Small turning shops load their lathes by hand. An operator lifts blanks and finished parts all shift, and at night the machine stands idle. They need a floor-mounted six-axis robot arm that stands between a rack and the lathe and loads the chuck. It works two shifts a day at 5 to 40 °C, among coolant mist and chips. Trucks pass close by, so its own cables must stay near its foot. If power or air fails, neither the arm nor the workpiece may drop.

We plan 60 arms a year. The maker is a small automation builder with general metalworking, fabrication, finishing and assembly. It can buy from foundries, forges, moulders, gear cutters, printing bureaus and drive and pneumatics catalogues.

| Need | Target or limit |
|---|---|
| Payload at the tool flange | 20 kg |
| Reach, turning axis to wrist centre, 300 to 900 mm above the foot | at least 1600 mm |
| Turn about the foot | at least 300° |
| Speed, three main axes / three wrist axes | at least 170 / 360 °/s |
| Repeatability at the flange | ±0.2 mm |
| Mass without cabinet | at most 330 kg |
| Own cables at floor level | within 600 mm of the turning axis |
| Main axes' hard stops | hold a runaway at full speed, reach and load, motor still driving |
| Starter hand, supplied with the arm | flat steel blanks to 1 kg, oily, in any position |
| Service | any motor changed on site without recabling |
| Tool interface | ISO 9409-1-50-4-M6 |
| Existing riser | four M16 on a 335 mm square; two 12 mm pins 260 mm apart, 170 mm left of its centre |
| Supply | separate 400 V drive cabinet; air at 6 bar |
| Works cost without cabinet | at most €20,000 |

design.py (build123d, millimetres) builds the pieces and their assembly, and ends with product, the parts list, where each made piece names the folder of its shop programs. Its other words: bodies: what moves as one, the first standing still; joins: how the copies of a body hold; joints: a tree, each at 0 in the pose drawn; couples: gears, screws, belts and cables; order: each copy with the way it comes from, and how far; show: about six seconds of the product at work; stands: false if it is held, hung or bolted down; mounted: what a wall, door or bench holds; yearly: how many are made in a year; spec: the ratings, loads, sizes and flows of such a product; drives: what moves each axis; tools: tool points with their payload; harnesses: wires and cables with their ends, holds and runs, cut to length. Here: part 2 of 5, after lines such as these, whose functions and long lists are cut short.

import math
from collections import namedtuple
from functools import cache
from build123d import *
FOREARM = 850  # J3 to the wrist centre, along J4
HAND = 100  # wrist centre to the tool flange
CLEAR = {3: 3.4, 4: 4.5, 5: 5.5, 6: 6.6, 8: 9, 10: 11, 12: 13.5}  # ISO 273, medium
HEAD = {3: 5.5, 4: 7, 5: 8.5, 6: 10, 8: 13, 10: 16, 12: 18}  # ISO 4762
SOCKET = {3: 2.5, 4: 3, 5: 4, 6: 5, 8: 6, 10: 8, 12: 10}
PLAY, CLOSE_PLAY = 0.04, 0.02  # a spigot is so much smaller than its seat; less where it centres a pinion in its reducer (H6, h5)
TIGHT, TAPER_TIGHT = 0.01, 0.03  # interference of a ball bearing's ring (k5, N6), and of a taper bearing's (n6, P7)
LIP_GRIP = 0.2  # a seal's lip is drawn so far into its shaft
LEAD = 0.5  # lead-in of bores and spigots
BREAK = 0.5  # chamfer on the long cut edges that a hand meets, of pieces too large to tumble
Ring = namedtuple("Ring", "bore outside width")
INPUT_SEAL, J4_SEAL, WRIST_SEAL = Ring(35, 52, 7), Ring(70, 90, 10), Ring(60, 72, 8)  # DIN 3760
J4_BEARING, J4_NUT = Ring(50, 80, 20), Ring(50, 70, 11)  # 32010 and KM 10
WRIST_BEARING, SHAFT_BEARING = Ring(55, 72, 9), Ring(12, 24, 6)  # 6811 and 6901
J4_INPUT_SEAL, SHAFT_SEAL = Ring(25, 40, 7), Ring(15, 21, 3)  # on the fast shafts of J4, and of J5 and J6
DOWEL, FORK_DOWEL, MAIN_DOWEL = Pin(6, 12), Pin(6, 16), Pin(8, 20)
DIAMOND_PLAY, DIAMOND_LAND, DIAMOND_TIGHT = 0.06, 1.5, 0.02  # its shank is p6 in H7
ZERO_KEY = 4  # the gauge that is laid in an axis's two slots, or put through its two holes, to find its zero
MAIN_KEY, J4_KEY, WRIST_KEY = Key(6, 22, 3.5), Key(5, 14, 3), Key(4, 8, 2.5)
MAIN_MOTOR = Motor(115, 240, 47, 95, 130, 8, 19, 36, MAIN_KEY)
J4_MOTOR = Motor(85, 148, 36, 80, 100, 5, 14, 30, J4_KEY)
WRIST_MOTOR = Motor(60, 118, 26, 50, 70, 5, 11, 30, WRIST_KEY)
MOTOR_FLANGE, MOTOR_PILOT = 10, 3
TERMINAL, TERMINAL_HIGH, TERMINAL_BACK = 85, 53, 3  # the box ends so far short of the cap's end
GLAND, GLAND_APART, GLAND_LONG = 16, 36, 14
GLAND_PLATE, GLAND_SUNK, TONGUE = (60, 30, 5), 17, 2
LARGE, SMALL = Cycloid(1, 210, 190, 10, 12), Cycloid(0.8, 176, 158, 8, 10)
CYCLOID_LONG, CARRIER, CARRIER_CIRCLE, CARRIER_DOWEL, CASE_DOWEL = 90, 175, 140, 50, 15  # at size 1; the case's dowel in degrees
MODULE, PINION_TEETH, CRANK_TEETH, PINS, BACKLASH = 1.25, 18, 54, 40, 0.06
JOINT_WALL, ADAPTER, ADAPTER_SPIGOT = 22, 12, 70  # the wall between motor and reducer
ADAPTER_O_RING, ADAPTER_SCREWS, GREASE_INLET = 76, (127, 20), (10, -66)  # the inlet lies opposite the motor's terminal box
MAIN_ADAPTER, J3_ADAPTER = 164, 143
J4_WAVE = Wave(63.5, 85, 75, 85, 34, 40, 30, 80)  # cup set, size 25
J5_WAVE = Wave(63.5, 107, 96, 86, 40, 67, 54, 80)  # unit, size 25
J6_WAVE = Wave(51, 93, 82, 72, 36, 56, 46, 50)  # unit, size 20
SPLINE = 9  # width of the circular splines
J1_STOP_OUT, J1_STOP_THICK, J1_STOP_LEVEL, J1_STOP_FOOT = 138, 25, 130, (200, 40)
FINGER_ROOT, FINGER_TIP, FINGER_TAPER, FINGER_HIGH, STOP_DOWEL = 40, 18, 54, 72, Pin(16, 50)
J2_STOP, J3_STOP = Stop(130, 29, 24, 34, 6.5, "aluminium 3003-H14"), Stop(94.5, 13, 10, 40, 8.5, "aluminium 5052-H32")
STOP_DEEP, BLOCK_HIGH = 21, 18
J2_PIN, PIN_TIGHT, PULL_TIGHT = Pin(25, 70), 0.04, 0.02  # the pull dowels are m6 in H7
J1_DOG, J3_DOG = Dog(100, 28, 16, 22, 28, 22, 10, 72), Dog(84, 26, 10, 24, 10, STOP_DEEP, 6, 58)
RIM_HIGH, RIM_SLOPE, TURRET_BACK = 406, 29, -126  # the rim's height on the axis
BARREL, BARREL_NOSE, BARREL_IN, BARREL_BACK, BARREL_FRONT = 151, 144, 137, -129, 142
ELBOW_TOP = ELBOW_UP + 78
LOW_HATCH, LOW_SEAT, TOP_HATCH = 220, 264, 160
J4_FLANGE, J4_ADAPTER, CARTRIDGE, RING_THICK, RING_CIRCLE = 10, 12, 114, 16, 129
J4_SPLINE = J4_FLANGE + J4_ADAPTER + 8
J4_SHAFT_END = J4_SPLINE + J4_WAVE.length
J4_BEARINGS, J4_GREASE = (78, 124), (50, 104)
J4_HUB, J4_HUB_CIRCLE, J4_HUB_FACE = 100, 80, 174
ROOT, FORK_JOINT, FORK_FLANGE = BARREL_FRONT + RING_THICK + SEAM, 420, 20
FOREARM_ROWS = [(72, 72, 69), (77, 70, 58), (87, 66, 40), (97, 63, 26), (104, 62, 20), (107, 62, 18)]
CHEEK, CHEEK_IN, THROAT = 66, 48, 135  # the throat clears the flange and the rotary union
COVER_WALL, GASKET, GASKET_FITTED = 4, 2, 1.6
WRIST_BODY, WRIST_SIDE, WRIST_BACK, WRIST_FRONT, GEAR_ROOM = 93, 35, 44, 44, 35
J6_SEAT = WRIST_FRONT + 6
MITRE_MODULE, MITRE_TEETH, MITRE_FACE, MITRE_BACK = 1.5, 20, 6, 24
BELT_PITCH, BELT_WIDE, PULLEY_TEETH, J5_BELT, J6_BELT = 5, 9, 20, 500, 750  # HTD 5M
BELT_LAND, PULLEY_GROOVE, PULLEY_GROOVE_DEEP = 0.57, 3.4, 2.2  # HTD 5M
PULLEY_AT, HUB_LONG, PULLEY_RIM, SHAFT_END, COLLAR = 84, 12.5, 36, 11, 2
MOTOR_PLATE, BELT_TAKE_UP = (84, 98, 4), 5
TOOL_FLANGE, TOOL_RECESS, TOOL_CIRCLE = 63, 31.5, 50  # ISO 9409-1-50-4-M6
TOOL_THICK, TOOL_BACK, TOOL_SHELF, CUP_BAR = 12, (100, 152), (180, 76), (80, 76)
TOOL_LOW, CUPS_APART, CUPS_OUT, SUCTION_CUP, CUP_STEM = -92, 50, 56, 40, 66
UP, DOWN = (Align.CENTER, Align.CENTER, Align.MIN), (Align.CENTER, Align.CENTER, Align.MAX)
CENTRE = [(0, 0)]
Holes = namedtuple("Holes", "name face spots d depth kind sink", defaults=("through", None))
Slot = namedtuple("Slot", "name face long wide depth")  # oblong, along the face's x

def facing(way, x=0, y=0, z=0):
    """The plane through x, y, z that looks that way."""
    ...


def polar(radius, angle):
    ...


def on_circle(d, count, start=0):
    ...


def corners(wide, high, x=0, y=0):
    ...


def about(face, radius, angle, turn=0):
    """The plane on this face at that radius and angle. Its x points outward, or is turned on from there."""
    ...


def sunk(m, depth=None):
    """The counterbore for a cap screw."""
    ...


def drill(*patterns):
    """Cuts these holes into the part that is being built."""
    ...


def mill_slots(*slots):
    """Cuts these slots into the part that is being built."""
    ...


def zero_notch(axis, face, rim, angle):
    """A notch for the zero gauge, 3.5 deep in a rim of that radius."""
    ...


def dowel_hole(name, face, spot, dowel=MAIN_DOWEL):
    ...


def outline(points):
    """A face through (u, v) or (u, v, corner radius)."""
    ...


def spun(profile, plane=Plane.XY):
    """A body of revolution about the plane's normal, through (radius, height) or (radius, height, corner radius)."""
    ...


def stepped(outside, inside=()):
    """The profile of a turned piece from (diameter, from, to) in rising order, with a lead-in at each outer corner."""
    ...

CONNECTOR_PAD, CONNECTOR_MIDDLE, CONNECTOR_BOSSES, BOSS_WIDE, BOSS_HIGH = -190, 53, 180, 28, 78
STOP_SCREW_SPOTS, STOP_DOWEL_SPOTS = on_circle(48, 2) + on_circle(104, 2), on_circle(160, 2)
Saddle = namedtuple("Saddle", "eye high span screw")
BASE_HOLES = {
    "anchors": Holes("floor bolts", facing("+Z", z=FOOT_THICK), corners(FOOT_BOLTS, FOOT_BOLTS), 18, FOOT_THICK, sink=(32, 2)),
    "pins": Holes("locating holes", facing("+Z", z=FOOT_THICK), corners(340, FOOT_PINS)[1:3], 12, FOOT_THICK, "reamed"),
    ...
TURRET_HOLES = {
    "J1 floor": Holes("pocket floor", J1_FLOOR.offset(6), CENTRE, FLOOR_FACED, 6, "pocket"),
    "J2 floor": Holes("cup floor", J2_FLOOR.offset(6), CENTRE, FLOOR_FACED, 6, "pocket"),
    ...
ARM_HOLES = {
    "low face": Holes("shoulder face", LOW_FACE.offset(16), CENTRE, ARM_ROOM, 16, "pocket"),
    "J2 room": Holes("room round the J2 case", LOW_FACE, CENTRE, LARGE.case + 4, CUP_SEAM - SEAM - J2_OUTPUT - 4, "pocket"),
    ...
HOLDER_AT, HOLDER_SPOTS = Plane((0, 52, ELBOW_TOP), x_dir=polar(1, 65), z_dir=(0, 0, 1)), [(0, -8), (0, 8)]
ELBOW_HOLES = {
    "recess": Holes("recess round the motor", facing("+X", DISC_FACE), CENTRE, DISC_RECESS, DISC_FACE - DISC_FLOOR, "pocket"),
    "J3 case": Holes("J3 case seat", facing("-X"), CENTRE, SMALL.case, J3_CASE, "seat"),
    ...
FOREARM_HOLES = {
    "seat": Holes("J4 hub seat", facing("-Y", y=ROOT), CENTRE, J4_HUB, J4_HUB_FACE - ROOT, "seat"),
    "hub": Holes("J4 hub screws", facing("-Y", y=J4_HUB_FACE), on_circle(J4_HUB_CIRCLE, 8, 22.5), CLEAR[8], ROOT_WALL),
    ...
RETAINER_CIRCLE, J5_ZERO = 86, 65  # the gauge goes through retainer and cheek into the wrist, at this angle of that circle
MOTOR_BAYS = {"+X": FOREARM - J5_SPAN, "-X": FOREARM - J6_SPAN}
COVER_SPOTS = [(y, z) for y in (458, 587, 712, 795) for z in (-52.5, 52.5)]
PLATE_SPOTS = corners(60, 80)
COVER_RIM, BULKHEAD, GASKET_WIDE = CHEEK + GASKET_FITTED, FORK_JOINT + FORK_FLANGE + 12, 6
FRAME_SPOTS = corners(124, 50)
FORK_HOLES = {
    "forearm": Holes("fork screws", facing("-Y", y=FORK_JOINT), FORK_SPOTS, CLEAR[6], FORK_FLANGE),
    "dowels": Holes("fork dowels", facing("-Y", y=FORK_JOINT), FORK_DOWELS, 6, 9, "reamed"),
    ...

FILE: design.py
def make_cover_gasket():
    half, back = FOREARM_ROWS[-1][1] - 2, BULKHEAD - GASKET_WIDE / 2
    with BuildPart() as gasket:
        with BuildSketch():
            for less, mode in ((0, Mode.ADD), (GASKET_WIDE, Mode.SUBTRACT)):
                with Locations((FOREARM, 0)):
                    Rectangle(FOREARM - back - less, 2 * (half - less), align=(Align.MAX, Align.CENTER), mode=mode)
                    Circle(half - less, mode=mode)
            with Locations(*COVER_SPOTS):
                Circle(7)
                Circle(CLEAR[4] / 2, mode=Mode.SUBTRACT)
        extrude(amount=GASKET)
    return gasket.part


# ======== End stops
STOP_HOLES = [Holes("stop screws", Plane.XY.offset(J1_STOP_THICK), STOP_SCREW_SPOTS, CLEAR[12], J1_STOP_THICK),
              Holes("stop dowel", Plane.XY.offset(J1_STOP_THICK), STOP_DOWEL_SPOTS[:1], STOP_DOWEL.d, J1_STOP_THICK, "reamed")]
# The first dowel takes the blow, and both its moment. The second stands in a slot, so that any spare plate fits any base
STOP_SLOT = Slot("slot of the second dowel", facing("+Z", *STOP_DOWEL_SPOTS[1], J1_STOP_THICK), STOP_DOWEL.d + 2, STOP_DOWEL.d + 0.1, J1_STOP_THICK)


def stop_blank():
    """The finger tapers, so that it yields along its length and not only at its root."""
    long, high = (size / 2 for size in J1_STOP_FOOT)
    side = [(long, -high, 4), (long, high, 4), (FINGER_ROOT / 2, high, 8), (FINGER_TIP / 2, high + FINGER_TAPER, 20), (FINGER_TIP / 2, high + FINGER_HIGH, 3)]
    with BuildPart() as blank:
        extrude(outline(side + [(-x, y, r) for x, y, r in reversed(side)]), J1_STOP_THICK, dir=(0, 0, 1))
    return blank.part


def make_j1_stop():
    with BuildPart() as stop:
        add(stop_blank())
        drill(*STOP_HOLES)
        mill_slots(STOP_SLOT)
    return stop.part


def dog_holes(dog):
    return Holes("dog screws", Plane.XY, on_circle(dog.span, 2), CLEAR[dog.screw], dog.thick, sink=sunk(dog.screw))


def make_j1_dog(dog=J1_DOG):
    with BuildPart() as part:
        with BuildSketch():
            SlotOverall(dog.long, dog.wide)
        extrude(amount=-dog.thick)
        with Locations((0, (dog.wide - dog.across) / 2)):
            Box(dog.finger, dog.across, dog.high, align=UP)
        drill(dog_holes(dog))
    return part.part


def make_j3_dog():
    return make_j1_dog(J3_DOG)


def block_outline(stop):
    """About the joint's axis; one end is round, and the one that is struck is flat."""
    with BuildSketch() as block:
        with BuildLine(mode=Mode.PRIVATE) as line:
            CenterArc((0, 0), stop.radius, -stop.arc / 2, stop.arc)
        SlotArc(line.edge(), stop.block)
        with PolarLocations(stop.radius, 1, -stop.arc / 2):
            Rectangle(2 * stop.block, stop.block, align=(Align.CENTER, Align.MAX), mode=Mode.SUBTRACT)
    return block.face()


def block_hole(stop):
    return Holes("screw", Plane.XY.offset(BLOCK_HIGH), [polar(stop.radius, stop.arc / 2)], CLEAR[4], BLOCK_HIGH)


def make_j2_stop_block(stop=J2_STOP):
    with BuildPart() as block:
        extrude(block_outline(stop), BLOCK_HIGH, dir=(0, 0, 1))
        drill(block_hole(stop))
    return block.part


def make_j3_stop_block():
    return make_j2_stop_block(J3_STOP)


# ======== Turned pieces
def keyway_top(bore, key):
    """How far a hub's keyway reaches from the axis."""
    return bore / 2 - key.sunk + key.width + 0.3


def keyway(bore, key, start, end):
    """Cuts a hub's keyway, toward +x."""
    with Locations((0, 0, start)):
        Box(keyway_top(bore, key), key.width, end - start, align=(Align.MIN, Align.CENTER, Align.MIN), mode=Mode.SUBTRACT)


def key_place(shaft, key, z):
    return Plane((shaft / 2 - key.sunk, 0, z), x_dir=(0, 0, 1), z_dir=(1, 0, 0)).location


def gear_face(module, teeth, start=0, over=0):
    """The outline of an involute spur gear, 20 degrees, with a tooth at the angle start; the flanks run on by over."""
    pitch = module * teeth / 2
    base, root, tip = pitch * math.cos(math.radians(20)), pitch - 1.25 * module, pitch + module + over
    involute = lambda r: math.tan(math.acos(min(base / r, 1))) - math.acos(min(base / r, 1))
    half = lambda r: math.degrees((math.pi * module / 2 - BACKLASH) / (2 * pitch) + involute(pitch) - involute(r))
    radii = [max(base, root) + (tip - max(base, root)) * k / 3 for k in range(4)]
    edges = []
    for middle in (start + 360 * k / teeth for k in range(teeth)):
        for side in (-1, 1):
            edges.append(Edge.make_spline([Vector(polar(r, middle + side * half(r))) for r in radii]))
            if root < base:
                edges.append(Edge.make_line(polar(root, middle + side * half(base)), polar(base, middle + side * half(base))))
        for r, a, b in ((tip, -half(tip), half(tip)), (root, half(root), 360 / teeth - half(root))):
            edges.append(Edge.make_three_point_arc(*(polar(r, middle + turn) for turn in (a, (a + b) / 2, b))))
    return Face(Wire(edges))


# ---- J1 to J3: adapters and input pinions, from the motor's flange
SEAL_AT, PINION_HUB, PINION_MOUTH, PINION_KEYWAY, PINION_FLOOR = -16, -45, -4, -32, -38
MOTOR_HEADS = (16, 8.5)  # counterbore of the motor's screws
ADAPTER_HOLES = [Holes("motor screws", facing("-Z", z=-ADAPTER), on_circle(MAIN_MOTOR.circle, 4, 45), CLEAR[8], ADAPTER, sink=MOTOR_HEADS),
                 Holes("adapter screws", Plane.XY, corners(*ADAPTER_SCREWS), CLEAR[6], ADAPTER, sink=sunk(6)),
                 Holes("way for the grease gun", Plane.XY, [GREASE_INLET], 17, ADAPTER + 0.5, "pocket")]
# The J3 adapter has no room for a wall round the heads of the motor's screws, so their counterbores are open to its rim
J3_HEAD_NOTCHES = [Slot("notch for a motor screw's head", about(ADAPTER_HOLES[0].face, (MAIN_MOTOR.circle + MOTOR_HEADS[0]) / 2, angle), 2 * MOTOR_HEADS[0], *MOTOR_HEADS)
                   for angle in range(45, 360, 90)]
ADAPTER_GROOVE = Ring(ADAPTER_O_RING - 1, ADAPTER_O_RING + 5, 1.6)  # squeezes its O-ring by a fifth


def adapter_profile(d):
    low = -ADAPTER - 10
    return stepped([(ADAPTER_SPIGOT - CLOSE_PLAY, low, -ADAPTER), (d, -ADAPTER, 0)],
                   [(42, low, SEAL_AT), (INPUT_SEAL.outside, SEAL_AT, -3.5), (MAIN_MOTOR.pilot, -3.5, 0)])


def make_motor_adapter(d=MAIN_ADAPTER):
    with BuildPart() as adapter:
        add(spun(adapter_profile(d)))
        add(Pos(0, 0, -ADAPTER) * make_ring(ADAPTER_GROOVE), mode=Mode.SUBTRACT)
        drill(*ADAPTER_HOLES)
    return adapter.part


def make_j3_adapter():
    with BuildPart() as adapter:
        add(make_motor_adapter(J3_ADAPTER))
        mill_slots(*J3_HEAD_NOTCHES)
    return adapter.part


def pinion_teeth(gear):
    """Where the pinion's teeth begin and end."""
    low = -ADAPTER - JOINT_WALL - CYCLOID_LONG * gear.size + 1
    return low, low + 2 + 10 * gear.size


def pinion_profile(gear, stock=0):
    (low, high), module = pinion_teeth(gear), MODULE * gear.size
    shank = math.floor(module * (PINION_TEETH - 2.5))
    return stepped([(module * (PINION_TEETH + 2), low, high), (shank, high, PINION_HUB), (INPUT_SEAL.bore + 2 * stock, PINION_HUB, PINION_MOUTH)],
                   [(CLEAR[6], low, PINION_FLOOR), (26, PINION_FLOOR, PINION_KEYWAY), (MAIN_MOTOR.shaft - 2 * stock, PINION_KEYWAY, PINION_MOUTH)])


def make_input_pinion(gear=LARGE):
    low, high = pinion_teeth(gear)
    with BuildPart() as pinion:
        add(spun(pinion_profile(gear)))
        with BuildSketch(Plane.XY.offset(low)):
            Circle(20)
            add(gear_face(MODULE * gear.size, PINION_TEETH, over=0.2), mode=Mode.SUBTRACT)
        extrude(amount=high - low, mode=Mode.SUBTRACT)
        keyway(MAIN_MOTOR.shaft, MAIN_KEY, PINION_KEYWAY - 1, PINION_MOUTH)
    return pinion.part


def make_j3_pinion():
    return make_input_pinion(SMALL)


# ---- J4, along its axis from J3
J4_RING, J4_FRONT, J4_WAY = J4_FLANGE + J4_ADAPTER, BARREL_FRONT + RING_THICK, 66  # the wave generator goes in last, through this bore
J4_SHOULDER = J4_BEARINGS[1] + J4_BEARING.width
J4_SEAL_AT, J4_INPUT_SEAL_AT = J4_SHOULDER + 2, J4_FLANGE + 5
J4_ADAPTER_PROFILE = stepped([(CARTRIDGE - 1, J4_FLANGE, J4_RING), (J4_WAY - CLOSE_PLAY, J4_RING, J4_RING + 4)],
                             [(J4_MOTOR.pilot, J4_FLANGE, J4_FLANGE + 3.5), (32, J4_FLANGE + 3.5, J4_INPUT_SEAL_AT), (J4_INPUT_SEAL.outside, J4_INPUT_SEAL_AT, J4_RING + 4)])
SPLINE_RING_PROFILE = stepped([(CARTRIDGE - 1, J4_RING, J4_SPLINE), (90 - CLOSE_PLAY, J4_SPLINE, J4_SPLINE + 4)],
                              [(J4_WAY, J4_RING, J4_SPLINE), (J4_WAVE.flange, J4_SPLINE, J4_SPLINE + 4)])
J4_DRIVE_SPOTS, J4_RING_SPOTS = corners(24, 98), on_circle(101, 4, 45)
J4_ADAPTER_HOLES = [Holes("motor screws", facing("+Z", z=J4_RING), on_circle(J4_MOTOR.circle, 4, 45), CLEAR[5], J4_ADAPTER, sink=sunk(5)),
                    Holes("adapter screws", facing("-Z", z=J4_FLANGE), J4_DRIVE_SPOTS, CLEAR[6], J4_ADAPTER)]
SPLINE_RING_HOLES = [Holes("circular spline screws", facing("+Z", z=J4_SPLINE), on_circle(J4_WAVE.circle, 8), 4, J4_SPLINE - J4_RING, "tapped through"),
                     Holes("spline ring screws", facing("-Z", z=J4_RING), J4_RING_SPOTS, CLEAR[4], J4_SPLINE - J4_RING, sink=sunk(4)),
                     Holes("adapter screws", facing("-Z", z=J4_RING), J4_DRIVE_SPOTS, CLEAR[6], J4_SPLINE - J4_RING)]
CARTRIDGE_PROFILE = stepped(
    [(CARTRIDGE - 1, J4_SPLINE, BARREL_FRONT - 30), (CARTRIDGE - PLAY, BARREL_FRONT - 30, BARREL_FRONT), (BARREL_NOSE, BARREL_FRONT, J4_FRONT)],
    [(90, J4_SPLINE, J4_BEARINGS[0]), (J4_BEARING.outside - TAPER_TIGHT, J4_BEARINGS[0], J4_BEARINGS[0] + J4_BEARING.width),
     (74, J4_BEARINGS[0] + J4_BEARING.width, J4_BEARINGS[1]), (J4_BEARING.outside - TAPER_TIGHT, J4_BEARINGS[1], J4_SEAL_AT), (J4_SEAL.outside, J4_SEAL_AT, J4_FRONT)])
CARTRIDGE_HOLES = [Holes("ring screws", facing("+Z", z=J4_FRONT), on_circle(RING_CIRCLE, 8, 22.5), CLEAR[6], RING_THICK, sink=sunk(6, 7)),
                   Holes("adapter screws", facing("-Z", z=J4_SPLINE), J4_DRIVE_SPOTS, 6, 13, "tapped"),
                   Holes("spline ring screws", facing("-Z", z=J4_SPLINE), J4_RING_SPOTS, 4, 11, "tapped"),
                   Holes("grease plugs", facing("+X", (CARTRIDGE - 1) / 2), [(0, z) for z in J4_GREASE], 6, 20, "tapped through", (12, 3.5))]
J4_THREAD_END = J4_BEARINGS[0] - 3
J4_SHAFT_PROFILE = stepped([(20 - PLAY, J4_SHAFT_END - 4, J4_SHAFT_END), (J4_NUT.bore, J4_SHAFT_END, J4_THREAD_END),
                            (47.5, J4_THREAD_END, J4_THREAD_END + 4), (J4_BEARING.bore + TAPER_TIGHT, J4_THREAD_END + 4, J4_SHOULDER),
                            (60, J4_SHOULDER, J4_SEAL_AT), (J4_SEAL.bore, J4_SEAL_AT, J4_FRONT + 2), (J4_HUB - PLAY, J4_FRONT + 2, J4_HUB_FACE)])
J4_SHAFT_HOLES = [Holes("forearm screws", facing("+Z", z=J4_HUB_FACE), on_circle(J4_HUB_CIRCLE, 8, 22.5), 8, 14, "tapped through"),
                  Holes("dowel", facing("+Z", z=J4_HUB_FACE), [(0, J4_HUB_CIRCLE / 2)], 6, 8, "reamed"),
                  Holes("flexspline screws", facing("-Z", z=J4_SHAFT_END), on_circle(J4_WAVE.out_circle, 8), 5, 12, "tapped")]


def make_j4_adapter():
    with BuildPart() as adapter:
        add(spun(J4_ADAPTER_PROFILE))
        drill(*J4_ADAPTER_HOLES)
    return adapter.part


def make_spline_ring():
    with BuildPart() as ring:
        add(spun(SPLINE_RING_PROFILE))
        drill(*SPLINE_RING_HOLES)
    return ring.part


def make_j4_cartridge():
    with BuildPart() as cartridge:
        add(spun(CARTRIDGE_PROFILE))
        drill(*CARTRIDGE_HOLES)
    return cartridge.part


def make_j4_shaft():
    with BuildPart() as shaft:
        add(spun(J4_SHAFT_PROFILE))
        drill(*J4_SHAFT_HOLES)
    return shaft.part


# ---- Wrist, from its centre. The body's z is the J6 axis, its x the J5 axis
WAVE_SPIGOT, BEARING_AT, GEAR_FLOOR = TOOL_RECESS, MITRE_BACK + COLLAR, 19
J5_INPUT, J5_CAP_FACE = CHEEK + SPLINE, CHEEK + SPLINE + 5
J5_SPOTS = [polar(J5_WAVE.out_circle / 2, a) for a in (30, 150, 210, 270, 330)]
J6_SPOTS = [polar(J6_WAVE.circle / 2, a) for a in (45, 90, 135, 225, 270, 315)]
TRUNNION_SPOTS = on_circle(44, 6)
WRIST_PROFILE = [(0, -WRIST_BACK), (WRIST_BODY / 2, -WRIST_BACK, 20), (WRIST_BODY / 2, WRIST_FRONT), (GEAR_ROOM / 2 + LEAD, WRIST_FRONT),
                 (GEAR_ROOM / 2, WRIST_FRONT - LEAD), (GEAR_ROOM / 2, 0), (0, 0)]
WRIST_RIGHT, WRIST_LEFT = facing("+X", WRIST_SIDE), facing("-X", -WRIST_SIDE)
J6_GREASE_SPOTS, J6_GREASE_AT, J6_ZERO = [(0, -24), (0, 24)], 24, -67.5
WRIST_ZERO = zero_notch("J6", facing("+Z", z=WRIST_FRONT), WRIST_BODY / 2, J6_ZERO)
# Grease goes in on one side and out on the other: at the first plug to the mitre gears, at the second to the J6 unit
WRIST_GREASE = [(Holes("grease plugs", face, [(0, 0), (0, J6_GREASE_AT)], 6, 23, "tapped", (12, 6)), Holes("way to the mitre gears", face, CENTRE, 5, 30))
                for face in (facing("+Y", y=WRIST_BODY / 2), facing("-Y", y=-WRIST_BODY / 2))]
WRIST_HOLES = {
    "dowel": dowel_hole("J5 output dowel", WRIST_RIGHT, (0, J5_WAVE.out_circle / 2), DOWEL),
    "zero": Holes("J5 zero hole", WRIST_LEFT, [polar(RETAINER_CIRCLE / 2, J5_ZERO)], ZERO_KEY, 6, "reamed"),
    "grease": Holes("grease ways to the J6 unit", facing("+Z", z=WRIST_FRONT), J6_GREASE_SPOTS, 4, WRIST_FRONT - J6_GREASE_AT),
    "J5 seat": Holes("J5 output seat", WRIST_RIGHT, CENTRE, WAVE_SPIGOT, WRIST_SIDE - GEAR_FLOOR, "seat"),
    "room": Holes("gear room and trunnion seat", WRIST_LEFT, CENTRE, GEAR_ROOM + 1, WRIST_SIDE + GEAR_FLOOR, "seat"),
    "J5": Holes("J5 output screws", WRIST_LEFT, J5_SPOTS, CLEAR[6], 2 * WRIST_SIDE, sink=sunk(6, 14)),
    "trunnion": Holes("trunnion screws", WRIST_LEFT, TRUNNION_SPOTS, 4, 11, "tapped"),
    "J6": Holes("J6 unit screws", facing("+Z", z=WRIST_FRONT), J6_SPOTS, 5, 12, "tapped")}


def twin_seats(start, end, mouth=0):
    """The bore for a shaft's two bearings, which stop on the ring between them."""
    d, w = SHAFT_BEARING.outside - TIGHT, SHAFT_BEARING.width
    return [(d, start, start + w), (SHAFT_BEARING.outside - 3, start + w, end - w), (d, end - w, end + mouth)]


TRUNNION_PROFILE = stepped([(GEAR_ROOM + 1 - PLAY, BEARING_AT, WRIST_SIDE), (WRIST_SEAL.bore, WRIST_SIDE, CHEEK - WRIST_BEARING.width),
                            (WRIST_BEARING.bore + TIGHT, CHEEK - WRIST_BEARING.width, CHEEK), (32, CHEEK, PULLEY_AT)], twin_seats(BEARING_AT, PULLEY_AT))
TRUNNION_HOLES = Holes("trunnion screws", facing("+Z", z=CHEEK), TRUNNION_SPOTS, CLEAR[4], CHEEK - WRIST_SIDE)
J5_CAP_PROFILE = stepped([(30, CHEEK + COLLAR, J5_INPUT - 1.5), (J5_WAVE.pitch + 9 - PLAY, J5_INPUT - 1.5, J5_INPUT),
                          (J5_WAVE.flange, J5_INPUT, J5_CAP_FACE), (40, J5_CAP_FACE, PULLEY_AT)], twin_seats(CHEEK + COLLAR, PULLEY_AT))
J5_CAP_HOLES = Holes("J5 unit screws", facing("+Z", z=J5_CAP_FACE), FORK_HOLES["J5 unit"].spots, CLEAR[5], J5_CAP_FACE - J5_INPUT)
J5_GREASE = Holes("grease plugs", J5_CAP_HOLES.face, on_circle(54, 2), 6, J5_CAP_HOLES.depth + 1.5, "tapped through")
J6_HOUSING_PROFILE = stepped([(GEAR_ROOM - PLAY, BEARING_AT, WRIST_FRONT), (WRIST_BODY, WRIST_FRONT, J6_SEAT),
                              (J6_WAVE.pitch + 9 - PLAY, J6_SEAT, J6_SEAT + 1.5)], twin_seats(BEARING_AT, J6_SEAT, 1.5))
J6_HOUSING_HOLES = Holes("J6 unit screws", facing("+Z", z=J6_SEAT), J6_SPOTS, CLEAR[5], J6_SEAT - WRIST_FRONT)
J6_GREASE = Holes("grease ways", J6_HOUSING_HOLES.face.offset(1.5), J6_GREASE_SPOTS, 4, J6_HOUSING_HOLES.depth + 1.5)
J6_OUTPUT = J6_SEAT + J6_WAVE.length
FLANGE_PROFILE = stepped([(TOOL_FLANGE, J6_OUTPUT, HAND)], [(TOOL_RECESS, J6_OUTPUT, HAND)])
FLANGE_HOLES = [Holes("J6 output screws", facing("+Z", z=HAND), on_circle(J6_WAVE.out_circle, 8, 22.5), CLEAR[4], HAND - J6_OUTPUT, sink=sunk(4, 6)),
                Holes("tool screws", facing("+Z", z=HAND), on_circle(TOOL_CIRCLE, 4, 45), 6, HAND - J6_OUTPUT, "tapped through"),
                Holes("tool dowel", facing("+Z", z=HAND), [(0, TOOL_CIRCLE / 2)], 6, 7, "reamed"),
                dowel_hole("J6 output dowel", facing("-Z", z=J6_OUTPUT), (0, J6_WAVE.out_circle / 2), DOWEL)]
FLANGE_ZERO = zero_notch("J6", facing("-Z", z=J6_OUTPUT), TOOL_FLANGE / 2, 180 - J6_ZERO)
J5_JOURNAL, CROSS_JOURNAL, J6_JOURNAL = PULLEY_AT - CHEEK - COLLAR, PULLEY_AT - BEARING_AT, J6_SEAT - BEARING_AT
SHIM, STUB = 0.5, HUB_LONG - 0.5
PULLEY_TIPS = round(PULLEY_TEETH * BELT_PITCH / math.pi - 2 * BELT_LAND, 2)
PULLEY_FLANGE = 2.5
PULLEY_PROFILE = stepped([(18, 0, 1), (PULLEY_RIM, 1, PULLEY_FLANGE), (PULLEY_TIPS, PULLEY_FLANGE, HUB_LONG)], [(SHAFT_END, 0, HUB_LONG)])


def make_wrist_body():
    with BuildPart() as body:
        add(spun(WRIST_PROFILE))
        Box(2 * WRIST_SIDE, 100, 100, mode=Mode.INTERSECT)
        drill(*WRIST_HOLES.values(), *WRIST_GREASE[0], *WRIST_GREASE[1])
        mill_slots(WRIST_ZERO)
    return body.part


def make_trunnion():
    with BuildPart() as trunnion:
        add(spun(TRUNNION_PROFILE))
        drill(TRUNNION_HOLES)
    return trunnion.part


def make_j5_cap():
    with BuildPart() as cap:
        add(spun(J5_CAP_PROFILE))
        drill(J5_CAP_HOLES, J5_GREASE)
    return cap.part


def make_j6_bearing_housing():
    with BuildPart() as housing:
        add(spun(J6_HOUSING_PROFILE))
        drill(J6_HOUSING_HOLES, J6_GREASE)
    return housing.part


def make_tool_flange():
    with BuildPart() as flange:
        add(spun(FLANGE_PROFILE))
        drill(*FLANGE_HOLES)
        mill_slots(FLANGE_ZERO)
    return flange.part


def shaft_profile(journal, collar=COLLAR):
    """A wrist shaft: a keyed end, the collar, the journal from z = 0, and a second keyed end."""
    end = SHAFT_END - 0.02
    return stepped([(end, -COLLAR - STUB, -collar), (15, -collar, 0), (SHAFT_BEARING.bore, 0, journal - 0.3), (end, journal - 0.3, journal + STUB)])


def shaft_keys(journal):
    return [key_place(SHAFT_END, WRIST_KEY, z) for z in (-COLLAR - STUB / 2, journal + STUB / 2)]


def shaft_holes(journal):
    return [Holes("end screw", face, CENTRE, 4, 10, "tapped") for face in (facing("-Z", z=-COLLAR - STUB), facing("+Z", z=journal + STUB))]


def make_j5_shaft(journal=J5_JOURNAL, collar=COLLAR):
    with BuildPart() as shaft:
        add(spun(shaft_profile(journal, collar)))
        add([at * make_key(WRIST_KEY) for at in shaft_keys(journal)], mode=Mode.SUBTRACT)
        drill(*shaft_holes(journal))
    return shaft.part


def make_cross_shaft():
    return make_j5_shaft(CROSS_JOURNAL)


def make_j6_shaft():
    return make_j5_shaft(J6_JOURNAL, COLLAR - SHIM)


def spacer_profile(journal):
    """Stands between a shaft's inner rings, so that its end screw clamps them without loading the balls. A seal runs on it."""
    long, r = journal - 2 * SHAFT_BEARING.width, SHAFT_SEAL.bore / 2
    return [(6.1, 0), (r, 0), (r, long - LEAD), (r - LEAD, long), (6.1, long)]


def make_j5_spacer(journal=J5_JOURNAL):
    return spun(spacer_profile(journal))


def make_cross_spacer():
    return make_j5_spacer(CROSS_JOURNAL)


def make_j6_spacer():
    return make_j5_spacer(J6_JOURNAL)


def make_pulley():
    with BuildPart() as pulley:
        add(spun(PULLEY_PROFILE))
        with BuildSketch(Plane.XY.offset(PULLEY_FLANGE)):
            with PolarLocations(PULLEY_TIPS / 2, PULLEY_TEETH, 180 / PULLEY_TEETH):
                SlotOverall(2 * PULLEY_GROOVE_DEEP, PULLEY_GROOVE)
        extrude(amount=HUB_LONG, mode=Mode.SUBTRACT)
        keyway(SHAFT_END, WRIST_KEY, 0, HUB_LONG)
    return pulley.part


# ======== The vacuum tool's plates, from the rotary union's face: z out of it, y up
TOOL_TOP = TOOL_LOW + TOOL_BACK[1]
EDGE_SPOTS = [(x, 0) for x in (-28, 28)]
TOOL_BACK_HOLES = [Holes("flange screws", facing("+Z", z=TOOL_THICK), FLANGE_HOLES[1].spots, CLEAR[6], TOOL_THICK),
                   Holes("dowel", facing("-Z"), [(0, -TOOL_CIRCLE / 2)], 6, 6, "reamed"),
                   Holes("cup bar screws", facing("+Y", y=TOOL_TOP, z=TOOL_THICK / 2), EDGE_SPOTS, 6, 16, "tapped"),
                   Holes("shelf screws", facing("-Y", y=TOOL_LOW, z=TOOL_THICK / 2), EDGE_SPOTS, 6, 16, "tapped")]
TOOL_SEAT = Holes("centring seat", facing("-Z"), CENTRE, TOOL_RECESS, TOOL_THICK, "seat")
EDGE_HOLES = Holes("edge screws", facing("+Z", y=TOOL_THICK / 2, z=TOOL_THICK), EDGE_SPOTS, CLEAR[6], TOOL_THICK)
CUP_HOLES = Holes("cup stems", facing("+Z", y=CUPS_OUT, z=TOOL_THICK), [(x * CUPS_APART / 2, 0) for x in (-1, 1)], 12, TOOL_THICK, "tapped through")


def make_tool_back():
    with BuildPart() as plate:
        with Locations((0, TOOL_LOW)):
            Box(*TOOL_BACK, TOOL_THICK, align=(Align.CENTER, Align.MIN, Align.MIN))
        drill(*TOOL_BACK_HOLES, TOOL_SEAT)
    return plate.part


def make_tool_shelf():
    with BuildPart() as plate:
        Box(*TOOL_SHELF, TOOL_THICK, align=(Align.CENTER, Align.MIN, Align.MIN))
        drill(EDGE_HOLES)
    return plate.part


def make_cup_bar():
    with BuildPart() as plate:
        Box(*CUP_BAR, TOOL_THICK, align=(Align.CENTER, Align.MIN, Align.MIN))
        drill(EDGE_HOLES, CUP_HOLES)
    return plate.part


# ======== Air manifold in the valve box: the first port passes the supply; a cross hole joins blow-off and vacuum to both cups
MANIFOLD, PORTS_APART, PORTS_LOW = (52, 28), 16, 4
MANIFOLD_END = facing("+X", MANIFOLD[0] / 2, -PORTS_LOW, TOOL_THICK / 2)
MANIFOLD_TOP = facing("+Y", PORTS_APART, MANIFOLD[1] / 2, TOOL_THICK / 2)
MANIFOLD_HOLES = [Holes("ports", facing("+Z", z=TOOL_THICK), [(k * PORTS_APART, -PORTS_LOW) for k in (-1, 0, 1)], 5, TOOL_THICK, "tapped through"),
                  Holes("fixing screws", facing("+Z", z=TOOL_THICK), [(k * PORTS_APART / 2, 7) for k in (-1, 1)], 4, TOOL_THICK, "tapped through"),
                  Holes("cross hole", MANIFOLD_END, CENTRE, 4.2, MANIFOLD[0] / 2),
                  Holes("plug", MANIFOLD_END, CENTRE, 5, 6.5, "tapped"),
                  Holes("way to the vacuum switch", MANIFOLD_TOP, CENTRE, 4.2, MANIFOLD[1] / 2 + PORTS_LOW - 0.5),
                  Holes("vacuum switch", MANIFOLD_TOP, CENTRE, 5, 6.5, "tapped")]


def make_air_manifold():
    with BuildPart() as block:
        Box(*MANIFOLD, TOOL_THICK, align=UP)
        drill(*MANIFOLD_HOLES)
    return block.part


# ======== Sheet metal
# path: the middle of the sheet on the plane, with square bends of one thickness inside; it is so wide along the plane's normal
Sheet = namedtuple("Sheet", "plane path thick wide")
Window = namedtuple("Window", "face wide high radius")
TRAY, LID, BRACKET, HATCH_THICK = 4, 1.5, 5, 3
# A box is a tray, folded to a channel with two lips and shut by two welded plates, and a cover on a gasket.
# The plane lies across the channel's start, in the middle of its back; rows: where the cover's screws stand along each lip
Case = namedtuple("Case", "plane wide deep long rows")

JUNCTION_LOW, JUNCTION_HIGH, TRAY_LIP = 224, 93, 26
JUNCTION = Case(facing("+Z", y=TURRET_BACK, z=JUNCTION_LOW + TRAY), 268, 79, 82, (-28, 28))
CONNECTOR = Case(Plane((-156, CONNECTOR_PAD - 100, CONNECTOR_MIDDLE - 43), (0, -1, 0), (1, 0, 0)), 200, 86, 312, (-141, -47, 47, 141))
VALVE_BOX, VALVE_BOX_AT, VALVE_LID = (112, 152, 84), (-31, 28, 404), 18
BRACKET_LEFT, BRACKET_RIGHT, BRACKET_BACK = -75, 25, -62
VALVE, VALVE_AT = (36, 14, 44), (-37, 338)  # the x and z of the row's middle
FLANGE_SPOTS = FOREARM_HOLES["flange"].spots


def folded(sheet, holes=(), windows=()):
    """A sheet folded along its path, with its holes and windows."""
    points, t = [Vector(p) for p in sheet.path], sheet.thick
    ways = [(b - a).normalized() for a, b in zip(points, points[1:])]
    sides = []
    for side in (1, -1):
        edge = []
        for p, come, go in zip(points, [ways[0], *ways], [*ways, ways[-1]]):
            turn = come.cross(go).Z
            q = p + Vector(0, 0, 1).cross(come + go if turn else go) * side * t / 2
            edge.append((q.X, q.Y, t if turn * side > 0 else 2 * t) if turn else (q.X, q.Y))
        sides += edge[::side]
    with BuildPart() as part:
        extrude(sheet.plane * outline(sides), sheet.wide, dir=sheet.plane.z_dir)
        for w in windows:
            with BuildSketch(w.face):
                RectangleRounded(w.wide, w.high, w.radius)
            extrude(amount=-t, mode=Mode.SUBTRACT)
        drill(*holes)
    return part.part


def tray_sheet(case):
    x, back, lip = (case.wide - TRAY) / 2, -TRAY / 2, TRAY / 2 - case.deep
    return Sheet(case.plane, [(TRAY_LIP - x, lip), (-x, lip), (-x, back), (x, back), (x, lip), (x - TRAY_LIP, lip)], TRAY, case.long)


def lip_threads(case):
    mouth = Plane(case.plane.from_local_coords((0, -case.deep, case.long / 2)), case.plane.x_dir, -case.plane.y_dir)
    return Holes("cover screws", mouth, [(side * (case.wide / 2 - 19), y) for side in (-1, 1) for y in case.rows], 4, TRAY, "tapped through")


def flange_seat(face):
    return [Holes("conduit", face, CENTRE, 36, TRAY), Holes("conduit flange screws", face, FLANGE_SPOTS, 4, TRAY, "tapped through")]


JUNCTION_LIPS, CONNECTOR_LIPS, PLATE_FACE = lip_threads(JUNCTION), lip_threads(CONNECTOR), Plane.XY.offset(TRAY)
COVER_BACK, COVER_TOP = TURRET_BACK - JUNCTION.deep - GASKET_FITTED - LID / 2, JUNCTION_LOW + JUNCTION_HIGH - LID / 2
JUNCTION_COVER = Sheet(Plane.YZ.offset(-JUNCTION.wide / 2), [(COVER_BACK, JUNCTION_LOW), (COVER_BACK, COVER_TOP), (TURRET_BACK - 0.5, COVER_TOP)], LID, JUNCTION.wide)
JUNCTION_COVER_HOLES = Holes("cover screws", JUNCTION_LIPS.face.offset(GASKET_FITTED + LID), JUNCTION_LIPS.spots, 5, LID)
JUNCTION_MIDDLE = (TURRET_BACK - JUNCTION.deep / 2, JUNCTION_LOW + 54)
JUNCTION_RIGHT, JUNCTION_LEFT = facing("+X", JUNCTION.wide / 2, *JUNCTION_MIDDLE), facing("-X", -JUNCTION.wide / 2, *JUNCTION_MIDDLE)
JUNCTION_FIXING = Holes("fixing screws", TURRET_HOLES["box"].face.offset(TRAY), TURRET_HOLES["box"].spots, 7, TRAY)
JUNCTION_CLIP = Holes("conduit clip screw", Plane(JUNCTION_LEFT.from_local_coords((0, -35, 0)), (0, 0, -1), JUNCTION_LEFT.z_dir), CENTRE, 4, TRAY, "tapped through")
JUNCTION_EARTH = Holes("earth screw", JUNCTION_FIXING.face, [(92, 54)], 4, TRAY, "tapped through")
# The J1 loop ends at a panel across the junction box, where each cable of the arm plugs in. Each socket's y and z
SOCKETS = {"J2 power": (-188, 299), "J1 power": (-188, 282), "J3 power": (-188, 265), "J4 power": (-188, 250), "J5 power": (-188, 237),
           **{name: (-165, 302 - 11 * k) for k, name in enumerate(("J2 encoder", "J1 encoder", "J3 encoder", "J4 encoder", "J5 encoder", "valves"))},
           "J6 encoder": (-147, 254), "J6 power": (-148, 236)}
PLUG_SIZES = {"Mega-Fit 2x4": (24.1, 13), "Mini-Fit 2x4": (18, 9.6), "Micro-Fit 2x4": (12.9, 6.9)}


def plug_family(name):
    return "Micro-Fit" if "power" not in name else "Mega-Fit" if name < "J4" else "Mini-Fit"


PANEL_AT, PANEL_THICK, PANEL_BACK = 58, 2, TURRET_BACK - TRAY
PLUG_PANEL = Sheet(Plane.XY.offset(JUNCTION_LOW + TRAY + 1), [(PANEL_AT + 23, PANEL_BACK - PANEL_THICK / 2), (PANEL_AT, PANEL_BACK - PANEL_THICK / 2),
                                                              (PANEL_AT, TURRET_BACK - JUNCTION.deep + 1)], PANEL_THICK, JUNCTION.long - 2)
PANEL_FACE = facing("+X", PANEL_AT + PANEL_THICK / 2)
PANEL_THREADS = Holes("plug panel screws", JUNCTION_FIXING.face, [(73, 0), (73, 50)], 4, TRAY, "tapped through")
PANEL_HOLES = [Holes("plug panel screws", PANEL_THREADS.face.offset(PANEL_THICK), PANEL_THREADS.spots, CLEAR[4], PANEL_THICK),
               Holes("air union", PANEL_FACE, [(-147, 275)], 14.3, PANEL_THICK)]
PANEL_WINDOWS = [Window(PANEL_FACE.shift_origin((PANEL_FACE.origin.X, *spot)), *(size + 0.4 for size in PLUG_SIZES[f"{plug_family(name)} 2x4"]), 0.3)
                 for name, spot in SOCKETS.items()]
ARM_SCREEN_CLAMP = Saddle(23, 36, 46, 4)
ARM_SCREEN_THREADS = Holes("screen clamp screws", about(facing("-Y", -72, PANEL_BACK, 278), 0, 90), on_circle(ARM_SCREEN_CLAMP.span, 2), 4, TRAY, "tapped through")
JUNCTION_HOLES = [JUNCTION_LIPS, JUNCTION_FIXING, JUNCTION_CLIP, JUNCTION_EARTH, PANEL_THREADS, ARM_SCREEN_THREADS, *flange_seat(JUNCTION_RIGHT), *flange_seat(JUNCTION_LEFT)]
JUNCTION_WINDOWS = [Window(facing("-Y", y=TURRET_BACK - TRAY, z=291), 96, 22, 8)]
JUNCTION_FLOOR_HOLES = [Holes("thin conduit", PLATE_FACE, [(10, 6)], 25.3, TRAY)]

# The connector box
CONNECTOR_AT = (CONNECTOR.plane.origin.Y, CONNECTOR_MIDDLE)
CONDUIT_END, BATTERY_END = facing("-X", -CONNECTOR.long / 2, *CONNECTOR_AT), facing("+X", CONNECTOR.long / 2, *CONNECTOR_AT)
CONDUIT_END_HOLES = [*flange_seat(facing("+Z", -52, z=TRAY)), Holes("air inlet", PLATE_FACE, [(55, 0)], 14.3, TRAY)]
BOARD, BOARD_SPOTS, STANDOFF = (64, 44, 1.6), corners(55, 35), 8
BATTERY_END_HOLES = [Holes("battery holders", PLATE_FACE, [(60, -18), (60, 18)], 20.3, TRAY),
                     Holes("standoffs", Plane((-54, 0, 0), (-1, 0, 0), (0, 0, -1)), BOARD_SPOTS, 3, TRAY, "tapped through")]
# Heavy-duty housings, sizes 24 B and 10 B: their place along the box, their screws and their cut-out
Inlet = namedtuple("Inlet", "x screws window")
POWER_INLET, SIGNAL_INLET = Inlet(-55, 130, 112), Inlet(75, 83, 66)
INLETS = {inlet: facing("-Y", inlet.x, CONNECTOR_PAD - CONNECTOR.wide, CONNECTOR_MIDDLE) for inlet in (POWER_INLET, SIGNAL_INLET)}
INLET_THREADS = [Holes("inlet screws", face, corners(inlet.screws, 32), 4, TRAY, "tapped through") for inlet, face in INLETS.items()]
CONNECTOR_WINDOWS = [Window(face, inlet.window, 36, 3) for inlet, face in INLETS.items()]
POWER_CLAMP, SIGNAL_CLAMP, EARTH_BAR_SPOTS = Saddle(13, 39, 46, 4), Saddle(16, 39, 46, 4), [(0, -32), (0, 32)]
CONNECTOR_FLOOR = CONNECTOR.plane.origin.Z + TRAY
SCREEN_THREADS = [Holes("screen clamp screws", facing("+Z", inlet.x, CONNECTOR_PAD - 116, CONNECTOR_FLOOR), [(x * POWER_CLAMP.span / 2, 0) for x in (-1, 1)],
                        4, TRAY, "tapped through") for inlet in INLETS]
EARTH_BAR_THREADS = Holes("earth bar screws", facing("+Z", 20, CONNECTOR_PAD - 130, CONNECTOR_FLOOR), EARTH_BAR_SPOTS, 4, TRAY, "tapped through")
CONNECTOR_FIXING = Holes("fixing screws", BASE_HOLES["box"].face.offset(TRAY), BASE_HOLES["box"].spots, 7, TRAY)
CONNECTOR_HOLES = [CONNECTOR_LIPS, CONNECTOR_FIXING, EARTH_BAR_THREADS, *INLET_THREADS, *SCREEN_THREADS]

VALVE_BRACKET = Sheet(Plane.YZ.offset(BRACKET_LEFT), [(106, ELBOW_TOP + BRACKET / 2), (BRACKET_BACK + BRACKET / 2, ELBOW_TOP + BRACKET / 2),
                                                      (BRACKET_BACK + BRACKET / 2, VALVE_BOX_AT[2] - BRACKET / 2), (60, VALVE_BOX_AT[2] - BRACKET / 2)],
                      BRACKET, BRACKET_RIGHT - BRACKET_LEFT)
HOLDER_SEAT, HOLDER_HIGH = HOLDER_AT.offset(BRACKET), 65
VALVE_SPOTS, VALVE_BOX_SPOTS = [(4, 12), (-4, -12)], corners(48, 60, y=-20)
STRIP_AT, STRIP_SPOTS = (8, -33), [(0, -33), (0, 33)]
# The spacer behind the elbow, and the angle that holds it from under the valve bracket
SPACER_AT, SPACER_BOSS = Plane((-160, -98, 270), x_dir=(25, -12, 0), z_dir=(-12, -25, 32)), facing("+X", 33, z=-8)
ANGLE_AT = Plane(SPACER_AT.from_local_coords(SPACER_BOSS.origin), SPACER_AT.x_dir, (0, 0, 1))
ANGLE_THICK, ANGLE_TOP, ANGLE_SPOTS = 3, ELBOW_TOP - ANGLE_AT.origin.Z, [(18, 110), (18, 150)]
SPACER_ANGLE = Sheet(Plane.XZ.offset(-160), [(ANGLE_THICK / 2, -9), (ANGLE_THICK / 2, ANGLE_TOP - ANGLE_THICK / 2), (28, ANGLE_TOP - ANGLE_THICK / 2)], ANGLE_THICK, 170)
ANGLE_HOLES = [Holes("spacer screw", facing("+X", ANGLE_THICK), CENTRE, CLEAR[4], ANGLE_THICK),
               Holes("bracket screws", facing("-Z", z=ANGLE_TOP - ANGLE_THICK), [(x, -y) for x, y in ANGLE_SPOTS], 5, ANGLE_THICK)]
BRACKET_HOLES = [Holes("foot screws", ELBOW_HOLES["bracket"].face.offset(BRACKET), ELBOW_HOLES["bracket"].spots, CLEAR[6], BRACKET),
                 Holes("holder screws", HOLDER_SEAT, HOLDER_SPOTS, 5, BRACKET),
                 Holes("valve screws", facing("-Y", VALVE_AT[0], BRACKET_BACK, VALVE_AT[1]), VALVE_SPOTS, 4, BRACKET, "tapped through"),
                 Holes("box screws", facing("+Z", *VALVE_BOX_AT), VALVE_BOX_SPOTS, 4, BRACKET, "tapped through"),
                 Holes("strip screws", facing("+Z", *Vector(VALVE_BOX_AT) + STRIP_AT), STRIP_SPOTS, 3, BRACKET, "tapped through"),
                 Holes("angle screws", ANGLE_AT.offset(ANGLE_TOP + BRACKET), ANGLE_SPOTS, 4, BRACKET, "tapped through")]
RETAINER, PULLEY_WASHER = Ring(68, 104, 2), Ring(CLEAR[4], PULLEY_RIM, LID)
# A frame stands along each side of the wrist motors' bay. The J6 motor passes through it, and the cables are tied to its bars
FRAME_THICK, FRAME_AT, FRAME_HIGH, FRAME_BARS, FRAME_TIES = 2, 42, 88, (16, 39.5), (FORK_JOINT + 20, MOTOR_BAYS["-X"])
TIE_FRAME = Sheet(Plane.XY.offset(-FRAME_HIGH / 2), [(69, FORK_JOINT - FRAME_THICK / 2), (FRAME_AT + FRAME_THICK / 2, FORK_JOINT - FRAME_THICK / 2),
                                                     (FRAME_AT + FRAME_THICK / 2, MOTOR_BAYS["-X"] + 47)], FRAME_THICK, FRAME_HIGH)
FRAME_HOLES = Holes("tie frame screws", FORK_HOLES["frames"].face.offset(FRAME_THICK), FRAME_SPOTS[::3], CLEAR[4], FRAME_THICK)
FRAME_WINDOWS = [Window(facing("-X", FRAME_AT, MOTOR_BAYS["-X"] - 15), 106, 70, 4),
                 *(Window(facing("-X", FRAME_AT, FRAME_TIES[0], z), 14, high, 2) for z, high in ((-28, 14), (0, 22), (28, 14)))]
SHOULDER_COVER, ELBOW_COVER = LOW_HATCH + 36, TOP_HATCH + 30


def make_junction_tray():
    return folded(tray_sheet(JUNCTION), JUNCTION_HOLES, JUNCTION_WINDOWS)


def make_junction_cover():
    return folded(JUNCTION_COVER, [JUNCTION_COVER_HOLES])


def make_connector_tray():
    return folded(tray_sheet(CONNECTOR), CONNECTOR_HOLES, CONNECTOR_WINDOWS)


def end_plate(case, holes=()):
    with BuildPart() as plate:
        with BuildSketch():
            RectangleRounded(case.wide, case.deep, 2 * TRAY)
        extrude(amount=TRAY)
        if holes:
            drill(*holes)
    return plate.part


def make_junction_roof():
    return end_plate(JUNCTION)


def make_junction_floor():
    return end_plate(JUNCTION, JUNCTION_FLOOR_HOLES)


def make_conduit_end():
    return end_plate(CONNECTOR, CONDUIT_END_HOLES)


def make_battery_end():
    return end_plate(CONNECTOR, BATTERY_END_HOLES)


def connector_blank():
    with BuildPart() as cover:
        with BuildSketch():
            RectangleRounded(CONNECTOR.wide, CONNECTOR.long + 2 * TRAY, 4)
            with Locations(*CONNECTOR_LIPS.spots):
                Circle(2.5, mode=Mode.SUBTRACT)
        extrude(amount=HATCH_THICK)
    return cover.part


def make_connector_cover():
    with BuildPart() as cover:
        add(connector_blank())
        chamfer([edge for face in cover.faces().filter_by(Plane.XY) for edge in face.outer_wire().edges()], BREAK)
    return cover.part


def make_junction_gasket(case=JUNCTION):
    with BuildPart() as gasket:
        with BuildSketch():
            RectangleRounded(case.wide - 4 * TRAY, case.long + 2 * TRAY, 2)
            RectangleRounded(case.wide - TRAY - 2 * TRAY_LIP, case.long - TRAY, 2, mode=Mode.SUBTRACT)
            with Locations(*lip_threads(case).spots):
                Circle(2.5, mode=Mode.SUBTRACT)
        extrude(amount=GASKET)
    return gasket.part


def make_connector_gasket():
    return make_junction_gasket(CONNECTOR)


def make_spacer_angle():
    return folded(SPACER_ANGLE, ANGLE_HOLES)


def make_tie_frame():
    return folded(TIE_FRAME, [FRAME_HOLES], FRAME_WINDOWS)


def make_plug_panel():
    return folded(PLUG_PANEL, PANEL_HOLES, PANEL_WINDOWS)


def make_valve_bracket():
    return folded(VALVE_BRACKET, BRACKET_HOLES)


def make_shoulder_cover(d=SHOULDER_COVER, spots=ARM_HOLES["low cover"].spots):
    with BuildPart() as cover:
        Cylinder(d / 2, HATCH_THICK, align=UP)
        with Locations(*spots):
            Hole(CLEAR[5] / 2)
    return cover.part


def make_elbow_cover():
    return make_shoulder_cover(ELBOW_COVER, ARM_HOLES["top cover"].spots)


def make_bearing_retainer():
    with BuildPart() as ring:
        add(make_ring(RETAINER))
        with Locations(*FORK_HOLES["retainer"].spots):
            Hole(CLEAR[4] / 2)
        with Locations(*WRIST_HOLES["zero"].spots):  # room for the zero hole's plug
            Hole(5)
    return ring.part


def make_pulley_washer():
    return make_ring(PULLEY_WASHER)


def make_motor_plate():
    with BuildPart() as plate:
        with BuildSketch():
            RectangleRounded(*MOTOR_PLATE[:2], 6)
            Circle(WRIST_MOTOR.pilot / 2 + 0.25, mode=Mode.SUBTRACT)
            with Locations(*on_circle(WRIST_MOTOR.circle, 4, 45)):
                Circle(CLEAR[5] / 2, mode=Mode.SUBTRACT)
            with Locations(*PLATE_SPOTS):  # slots to tension the belt
                SlotCenterToCenter(BELT_TAKE_UP, CLEAR[5], mode=Mode.SUBTRACT)
        extrude(amount=MOTOR_PLATE[2])
    return plate.part


def make_battery_board():
    with BuildPart() as board:
        Box(*BOARD, align=UP)
        with Locations(*BOARD_SPOTS):
            Hole(1.6)
    return board.part


# ======== Bought: standard parts
def make_cap_screw(m, length):
    with BuildPart() as screw:
        add(spun([(0, -length), (m * 0.38, -length), (m / 2, m * 0.12 - length), (m / 2, 0), (HEAD[m] / 2, 0), (HEAD[m] / 2, m * 0.9),
                  (HEAD[m] / 2 - m * 0.1, m), (0, m)]))
        with BuildSketch(Plane.XY.offset(m)):
            RegularPolygon(SOCKET[m] / 2, 6, major_radius=False)
        extrude(amount=-0.55 * m, mode=Mode.SUBTRACT)
    return screw.part


def make_button_screw(m, length):
    with BuildPart() as screw:
        add(spun([(0, -length), (m * 0.38, -length), (m / 2, m * 0.12 - length), (m / 2, 0), (m * 0.95, 0), (m * 0.95, m * 0.1),
                  (m * 0.75, m * 0.38), (m * 0.42, m * 0.55), (0, m * 0.55)]))
        with BuildSketch(Plane.XY.offset(m * 0.55)):
            RegularPolygon(m * 0.31, 6, major_radius=False)
        extrude(amount=-0.33 * m, mode=Mode.SUBTRACT)
    return screw.part


def make_ring(size):
    with BuildPart() as ring:
        Cylinder(size.outside / 2, size.width, align=UP)
        Hole(size.bore / 2)
    return ring.part


def make_nut(m=4, flats=7, high=3.2):
    with BuildPart() as nut:
        with BuildSketch():
            RegularPolygon(flats / 2, 6, major_radius=False)
        extrude(amount=high)
        Hole(m / 2)
    return nut.part


def make_standoff():
    with BuildPart() as post:
        with BuildSketch():
            RegularPolygon(2.75, 6, major_radius=False)
        extrude(amount=STANDOFF)
        Cylinder(1.5, 4, align=DOWN)
        with Locations((0, 0, STANDOFF)):
            Hole(1.5, 6)
    return post.part


def make_dowel(pin):
    return spun(stepped([(pin.d, 0, pin.long)]))


def make_diamond_pin(pin):
    """Its lower half is the round shank. The head's lands look along y."""
    half, r, land = pin.long / 2, pin.d / 2, DIAMOND_LAND / 2
    with BuildPart() as dowel:
        add(spun(stepped([(pin.d + DIAMOND_TIGHT, 0, half), (pin.d - DIAMOND_PLAY, half, pin.long)])))
        with BuildSketch(Plane.XY.offset(half)):
            Circle(pin.d)
            Polygon((land, -r), (0.75 * r, 0), (land, r), (-land, r), (-0.75 * r, 0), (-land, -r), mode=Mode.SUBTRACT)
        extrude(amount=half, mode=Mode.SUBTRACT)
    return dowel.part


def make_pull_dowel(pin):
    with BuildPart() as dowel:
        add(make_dowel(pin._replace(d=pin.d + PULL_TIGHT)))
        drill(Holes("thread for the puller", Plane.XY.offset(pin.long), CENTRE, 8, 16, "tapped"))
    return dowel.part


def make_key(key):
    with BuildPart() as part:
        with BuildSketch():
            SlotOverall(key.length, key.width)
        extrude(amount=key.width)
    return part.part


def make_inner_ring(size):
    return make_ring(size._replace(outside=size.bore + 0.32 * (size.outside - size.bore)))


def make_outer_ring(size):
    """With its balls, between two sunk shields."""
    inside, land, w = size.bore / 2 + 0.16 * (size.outside - size.bore) + 0.1, size.outside / 2 - 0.16 * (size.outside - size.bore), size.width
    return spun([(inside, 0.4), (land, 0.4), (land, 0), (size.outside / 2, 0), (size.outside / 2, w), (land, w), (land, w - 0.4), (inside, w - 0.4)])


def make_taper_cup():
    return spun([(34, 0), (J4_BEARING.outside / 2, 0), (J4_BEARING.outside / 2, 15.5), (38, 15.5)])


def make_taper_cone():
    """With its rollers and cage."""
    bore, w = J4_BEARING.bore / 2, J4_BEARING.width
    return spun([(bore, 0), (29, 0), (29, 1.55), (34.3, 1.55), (37.9, 15.5), (33, 17.5), (33, w), (bore, w)])


def make_lock_nut():
    with BuildPart() as nut:
        add(spun([(J4_NUT.bore / 2, 0), (30.5, 0), (J4_NUT.outside / 2, 2.5), (J4_NUT.outside / 2, J4_NUT.width), (J4_NUT.bore / 2, J4_NUT.width)]))
        with PolarLocations(J4_NUT.outside / 2, 4):
            Box(5, 6, 2 * J4_NUT.width, mode=Mode.SUBTRACT)
    return nut.part


def make_lip_seal(size, tight=0):
    r = size.bore / 2 - LIP_GRIP
    room = (size.outside + tight) / 2 - r
    section = [(0.2, 0), (1, 0), (1, 1), (0.75, 1), (0.75, 0.3), (0.35, 0.3), (0.35, 0.9), (0.2, 0.9), (0, 0.72), (0, 0.66), (0.2, 0.3)]
    return spun([(r + u * room, v * size.width) for u, v in section])


def make_o_ring(bore):
    with BuildPart() as ring:
        Torus(bore / 2 + 1, 1)
    return ring.part


def make_screw_plug(m):
    with BuildPart() as plug:
        add(spun(stepped([(m, -m, 0), (m + 4, 0, 3)])))
        with BuildSketch(Plane.XY.offset(3)):
            RegularPolygon(m / 4, 6, major_radius=False)
        extrude(amount=-m / 2, mode=Mode.SUBTRACT)
    return plug.part


def make_grease_nipple():
    with BuildPart() as nipple:
        add(spun([(0, -5.5), (3, -5.5), (3, 3), (2.3, 5), (2.3, 6.5), (3.25, 7.5), (3.25, 8.2), (2, 10.5), (0, 10.5)]))
        with BuildSketch():
            RegularPolygon(3.5, 6, major_radius=False)
        extrude(amount=3)
    return nipple.part


# ======== Bought: servo motors. The flange's face is z = 0, the cap is on top, the terminal box toward +y
def terminal_plane(motor):
    """The terminal box's mouth, on which its lid lies."""
    return facing("+Y", y=motor.side / 2 + TERMINAL_HIGH - 3, z=motor.length - TERMINAL_BACK - TERMINAL / 2)


def lid_holes(motor):
    return Holes("lid screws", terminal_plane(motor), corners(75, 75), 3, 8, "tapped")


def gland_seat(motor):
    """The terminal box's end, from the mouth inward."""
    return facing("-Z", *terminal_plane(motor).origin).offset(TERMINAL / 2).location


GLAND_HOLES = Holes("glands", Plane.XY, [(side * GLAND_APART / 2, GLAND_SUNK) for side in (-1, 1)], GLAND, GLAND_PLATE[2], "tapped through")


def gland_blank(play=0):
    """The gland plate with the sealing tongue along its three edges."""
    wide, high, thick = GLAND_PLATE
    with BuildPart() as blank:
        with Locations((0, 0, -thick / 2)):
            for more, across in ((play, thick), (TONGUE, TONGUE)):
                Box(wide + 2 * more, high + more, across, align=(Align.CENTER, Align.MIN, Align.CENTER))
    return blank.part


def make_gland_plate():
    with BuildPart() as plate:
        add(gland_blank())
        drill(GLAND_HOLES)
    return plate.part


def flange_holes(motor):
    return Holes("flange screws", Plane.XY.offset(MOTOR_FLANGE), on_circle(motor.circle, 4, 45), motor.screw, MOTOR_FLANGE, "tapped through")


def make_motor_housing(motor):
    side, end = motor.side, motor.length - motor.cap
    relief = motor.circle / math.sqrt(8) - HEAD[motor.screw] / 2 - 1
    with BuildPart() as housing:
        with BuildSketch():
            RectangleRounded(side, side, side / 10)
        extrude(amount=MOTOR_FLANGE)
        Cylinder((motor.pilot - CLOSE_PLAY) / 2, MOTOR_PILOT, align=DOWN)
        with BuildSketch(Plane.XY.offset(MOTOR_FLANGE)):
            Rectangle(side, side)
            with Locations(*corners(2 * relief + side, 2 * relief + side)):
                RectangleRounded(side, side, 5, mode=Mode.SUBTRACT)
            with PolarLocations(side / 2, 4), Locations(*[(0, s * side * k / 16) for s in (-1, 1) for k in (2.5, 3.5, 4.5)]):  # fins
                Rectangle(side / 10, side / 32, mode=Mode.SUBTRACT)
        extrude(amount=end - MOTOR_FLANGE)
        with Locations((0, 0, MOTOR_FLANGE + 2)):
            Cylinder(0.4 * side, end, align=UP, mode=Mode.SUBTRACT)
        Hole(motor.shaft / 2 + 3.05)
        drill(flange_holes(motor))
        if motor is not WRIST_MOTOR:
            mouth = terminal_plane(motor)
            with BuildSketch(mouth):
                RectangleRounded(TERMINAL, TERMINAL, 4)
            extrude(amount=3 - TERMINAL_HIGH)
            with BuildSketch(mouth):  # the room before the sockets
                with Locations((0, -7.5)):
                    RectangleRounded(66, 60, 4)
            extrude(amount=8 - TERMINAL_HIGH, mode=Mode.SUBTRACT)
            add(gland_seat(motor) * gland_blank(0.2), mode=Mode.SUBTRACT)
            drill(lid_holes(motor))
            with Locations((0, side / 2, 0.45 * side)):  # rating plate
                Box(side / 5, 1, 0.4 * side)
    return housing.part


def make_terminal_lid():
    with BuildPart() as lid:
        with BuildSketch():
            RectangleRounded(TERMINAL, TERMINAL, 4)
        extrude(amount=3)
        fillet(lid.edges().group_by(Axis.Z)[-1], 1.5)
        with Locations(*corners(75, 75)):
            Hole(CLEAR[3] / 2)
    return lid.part
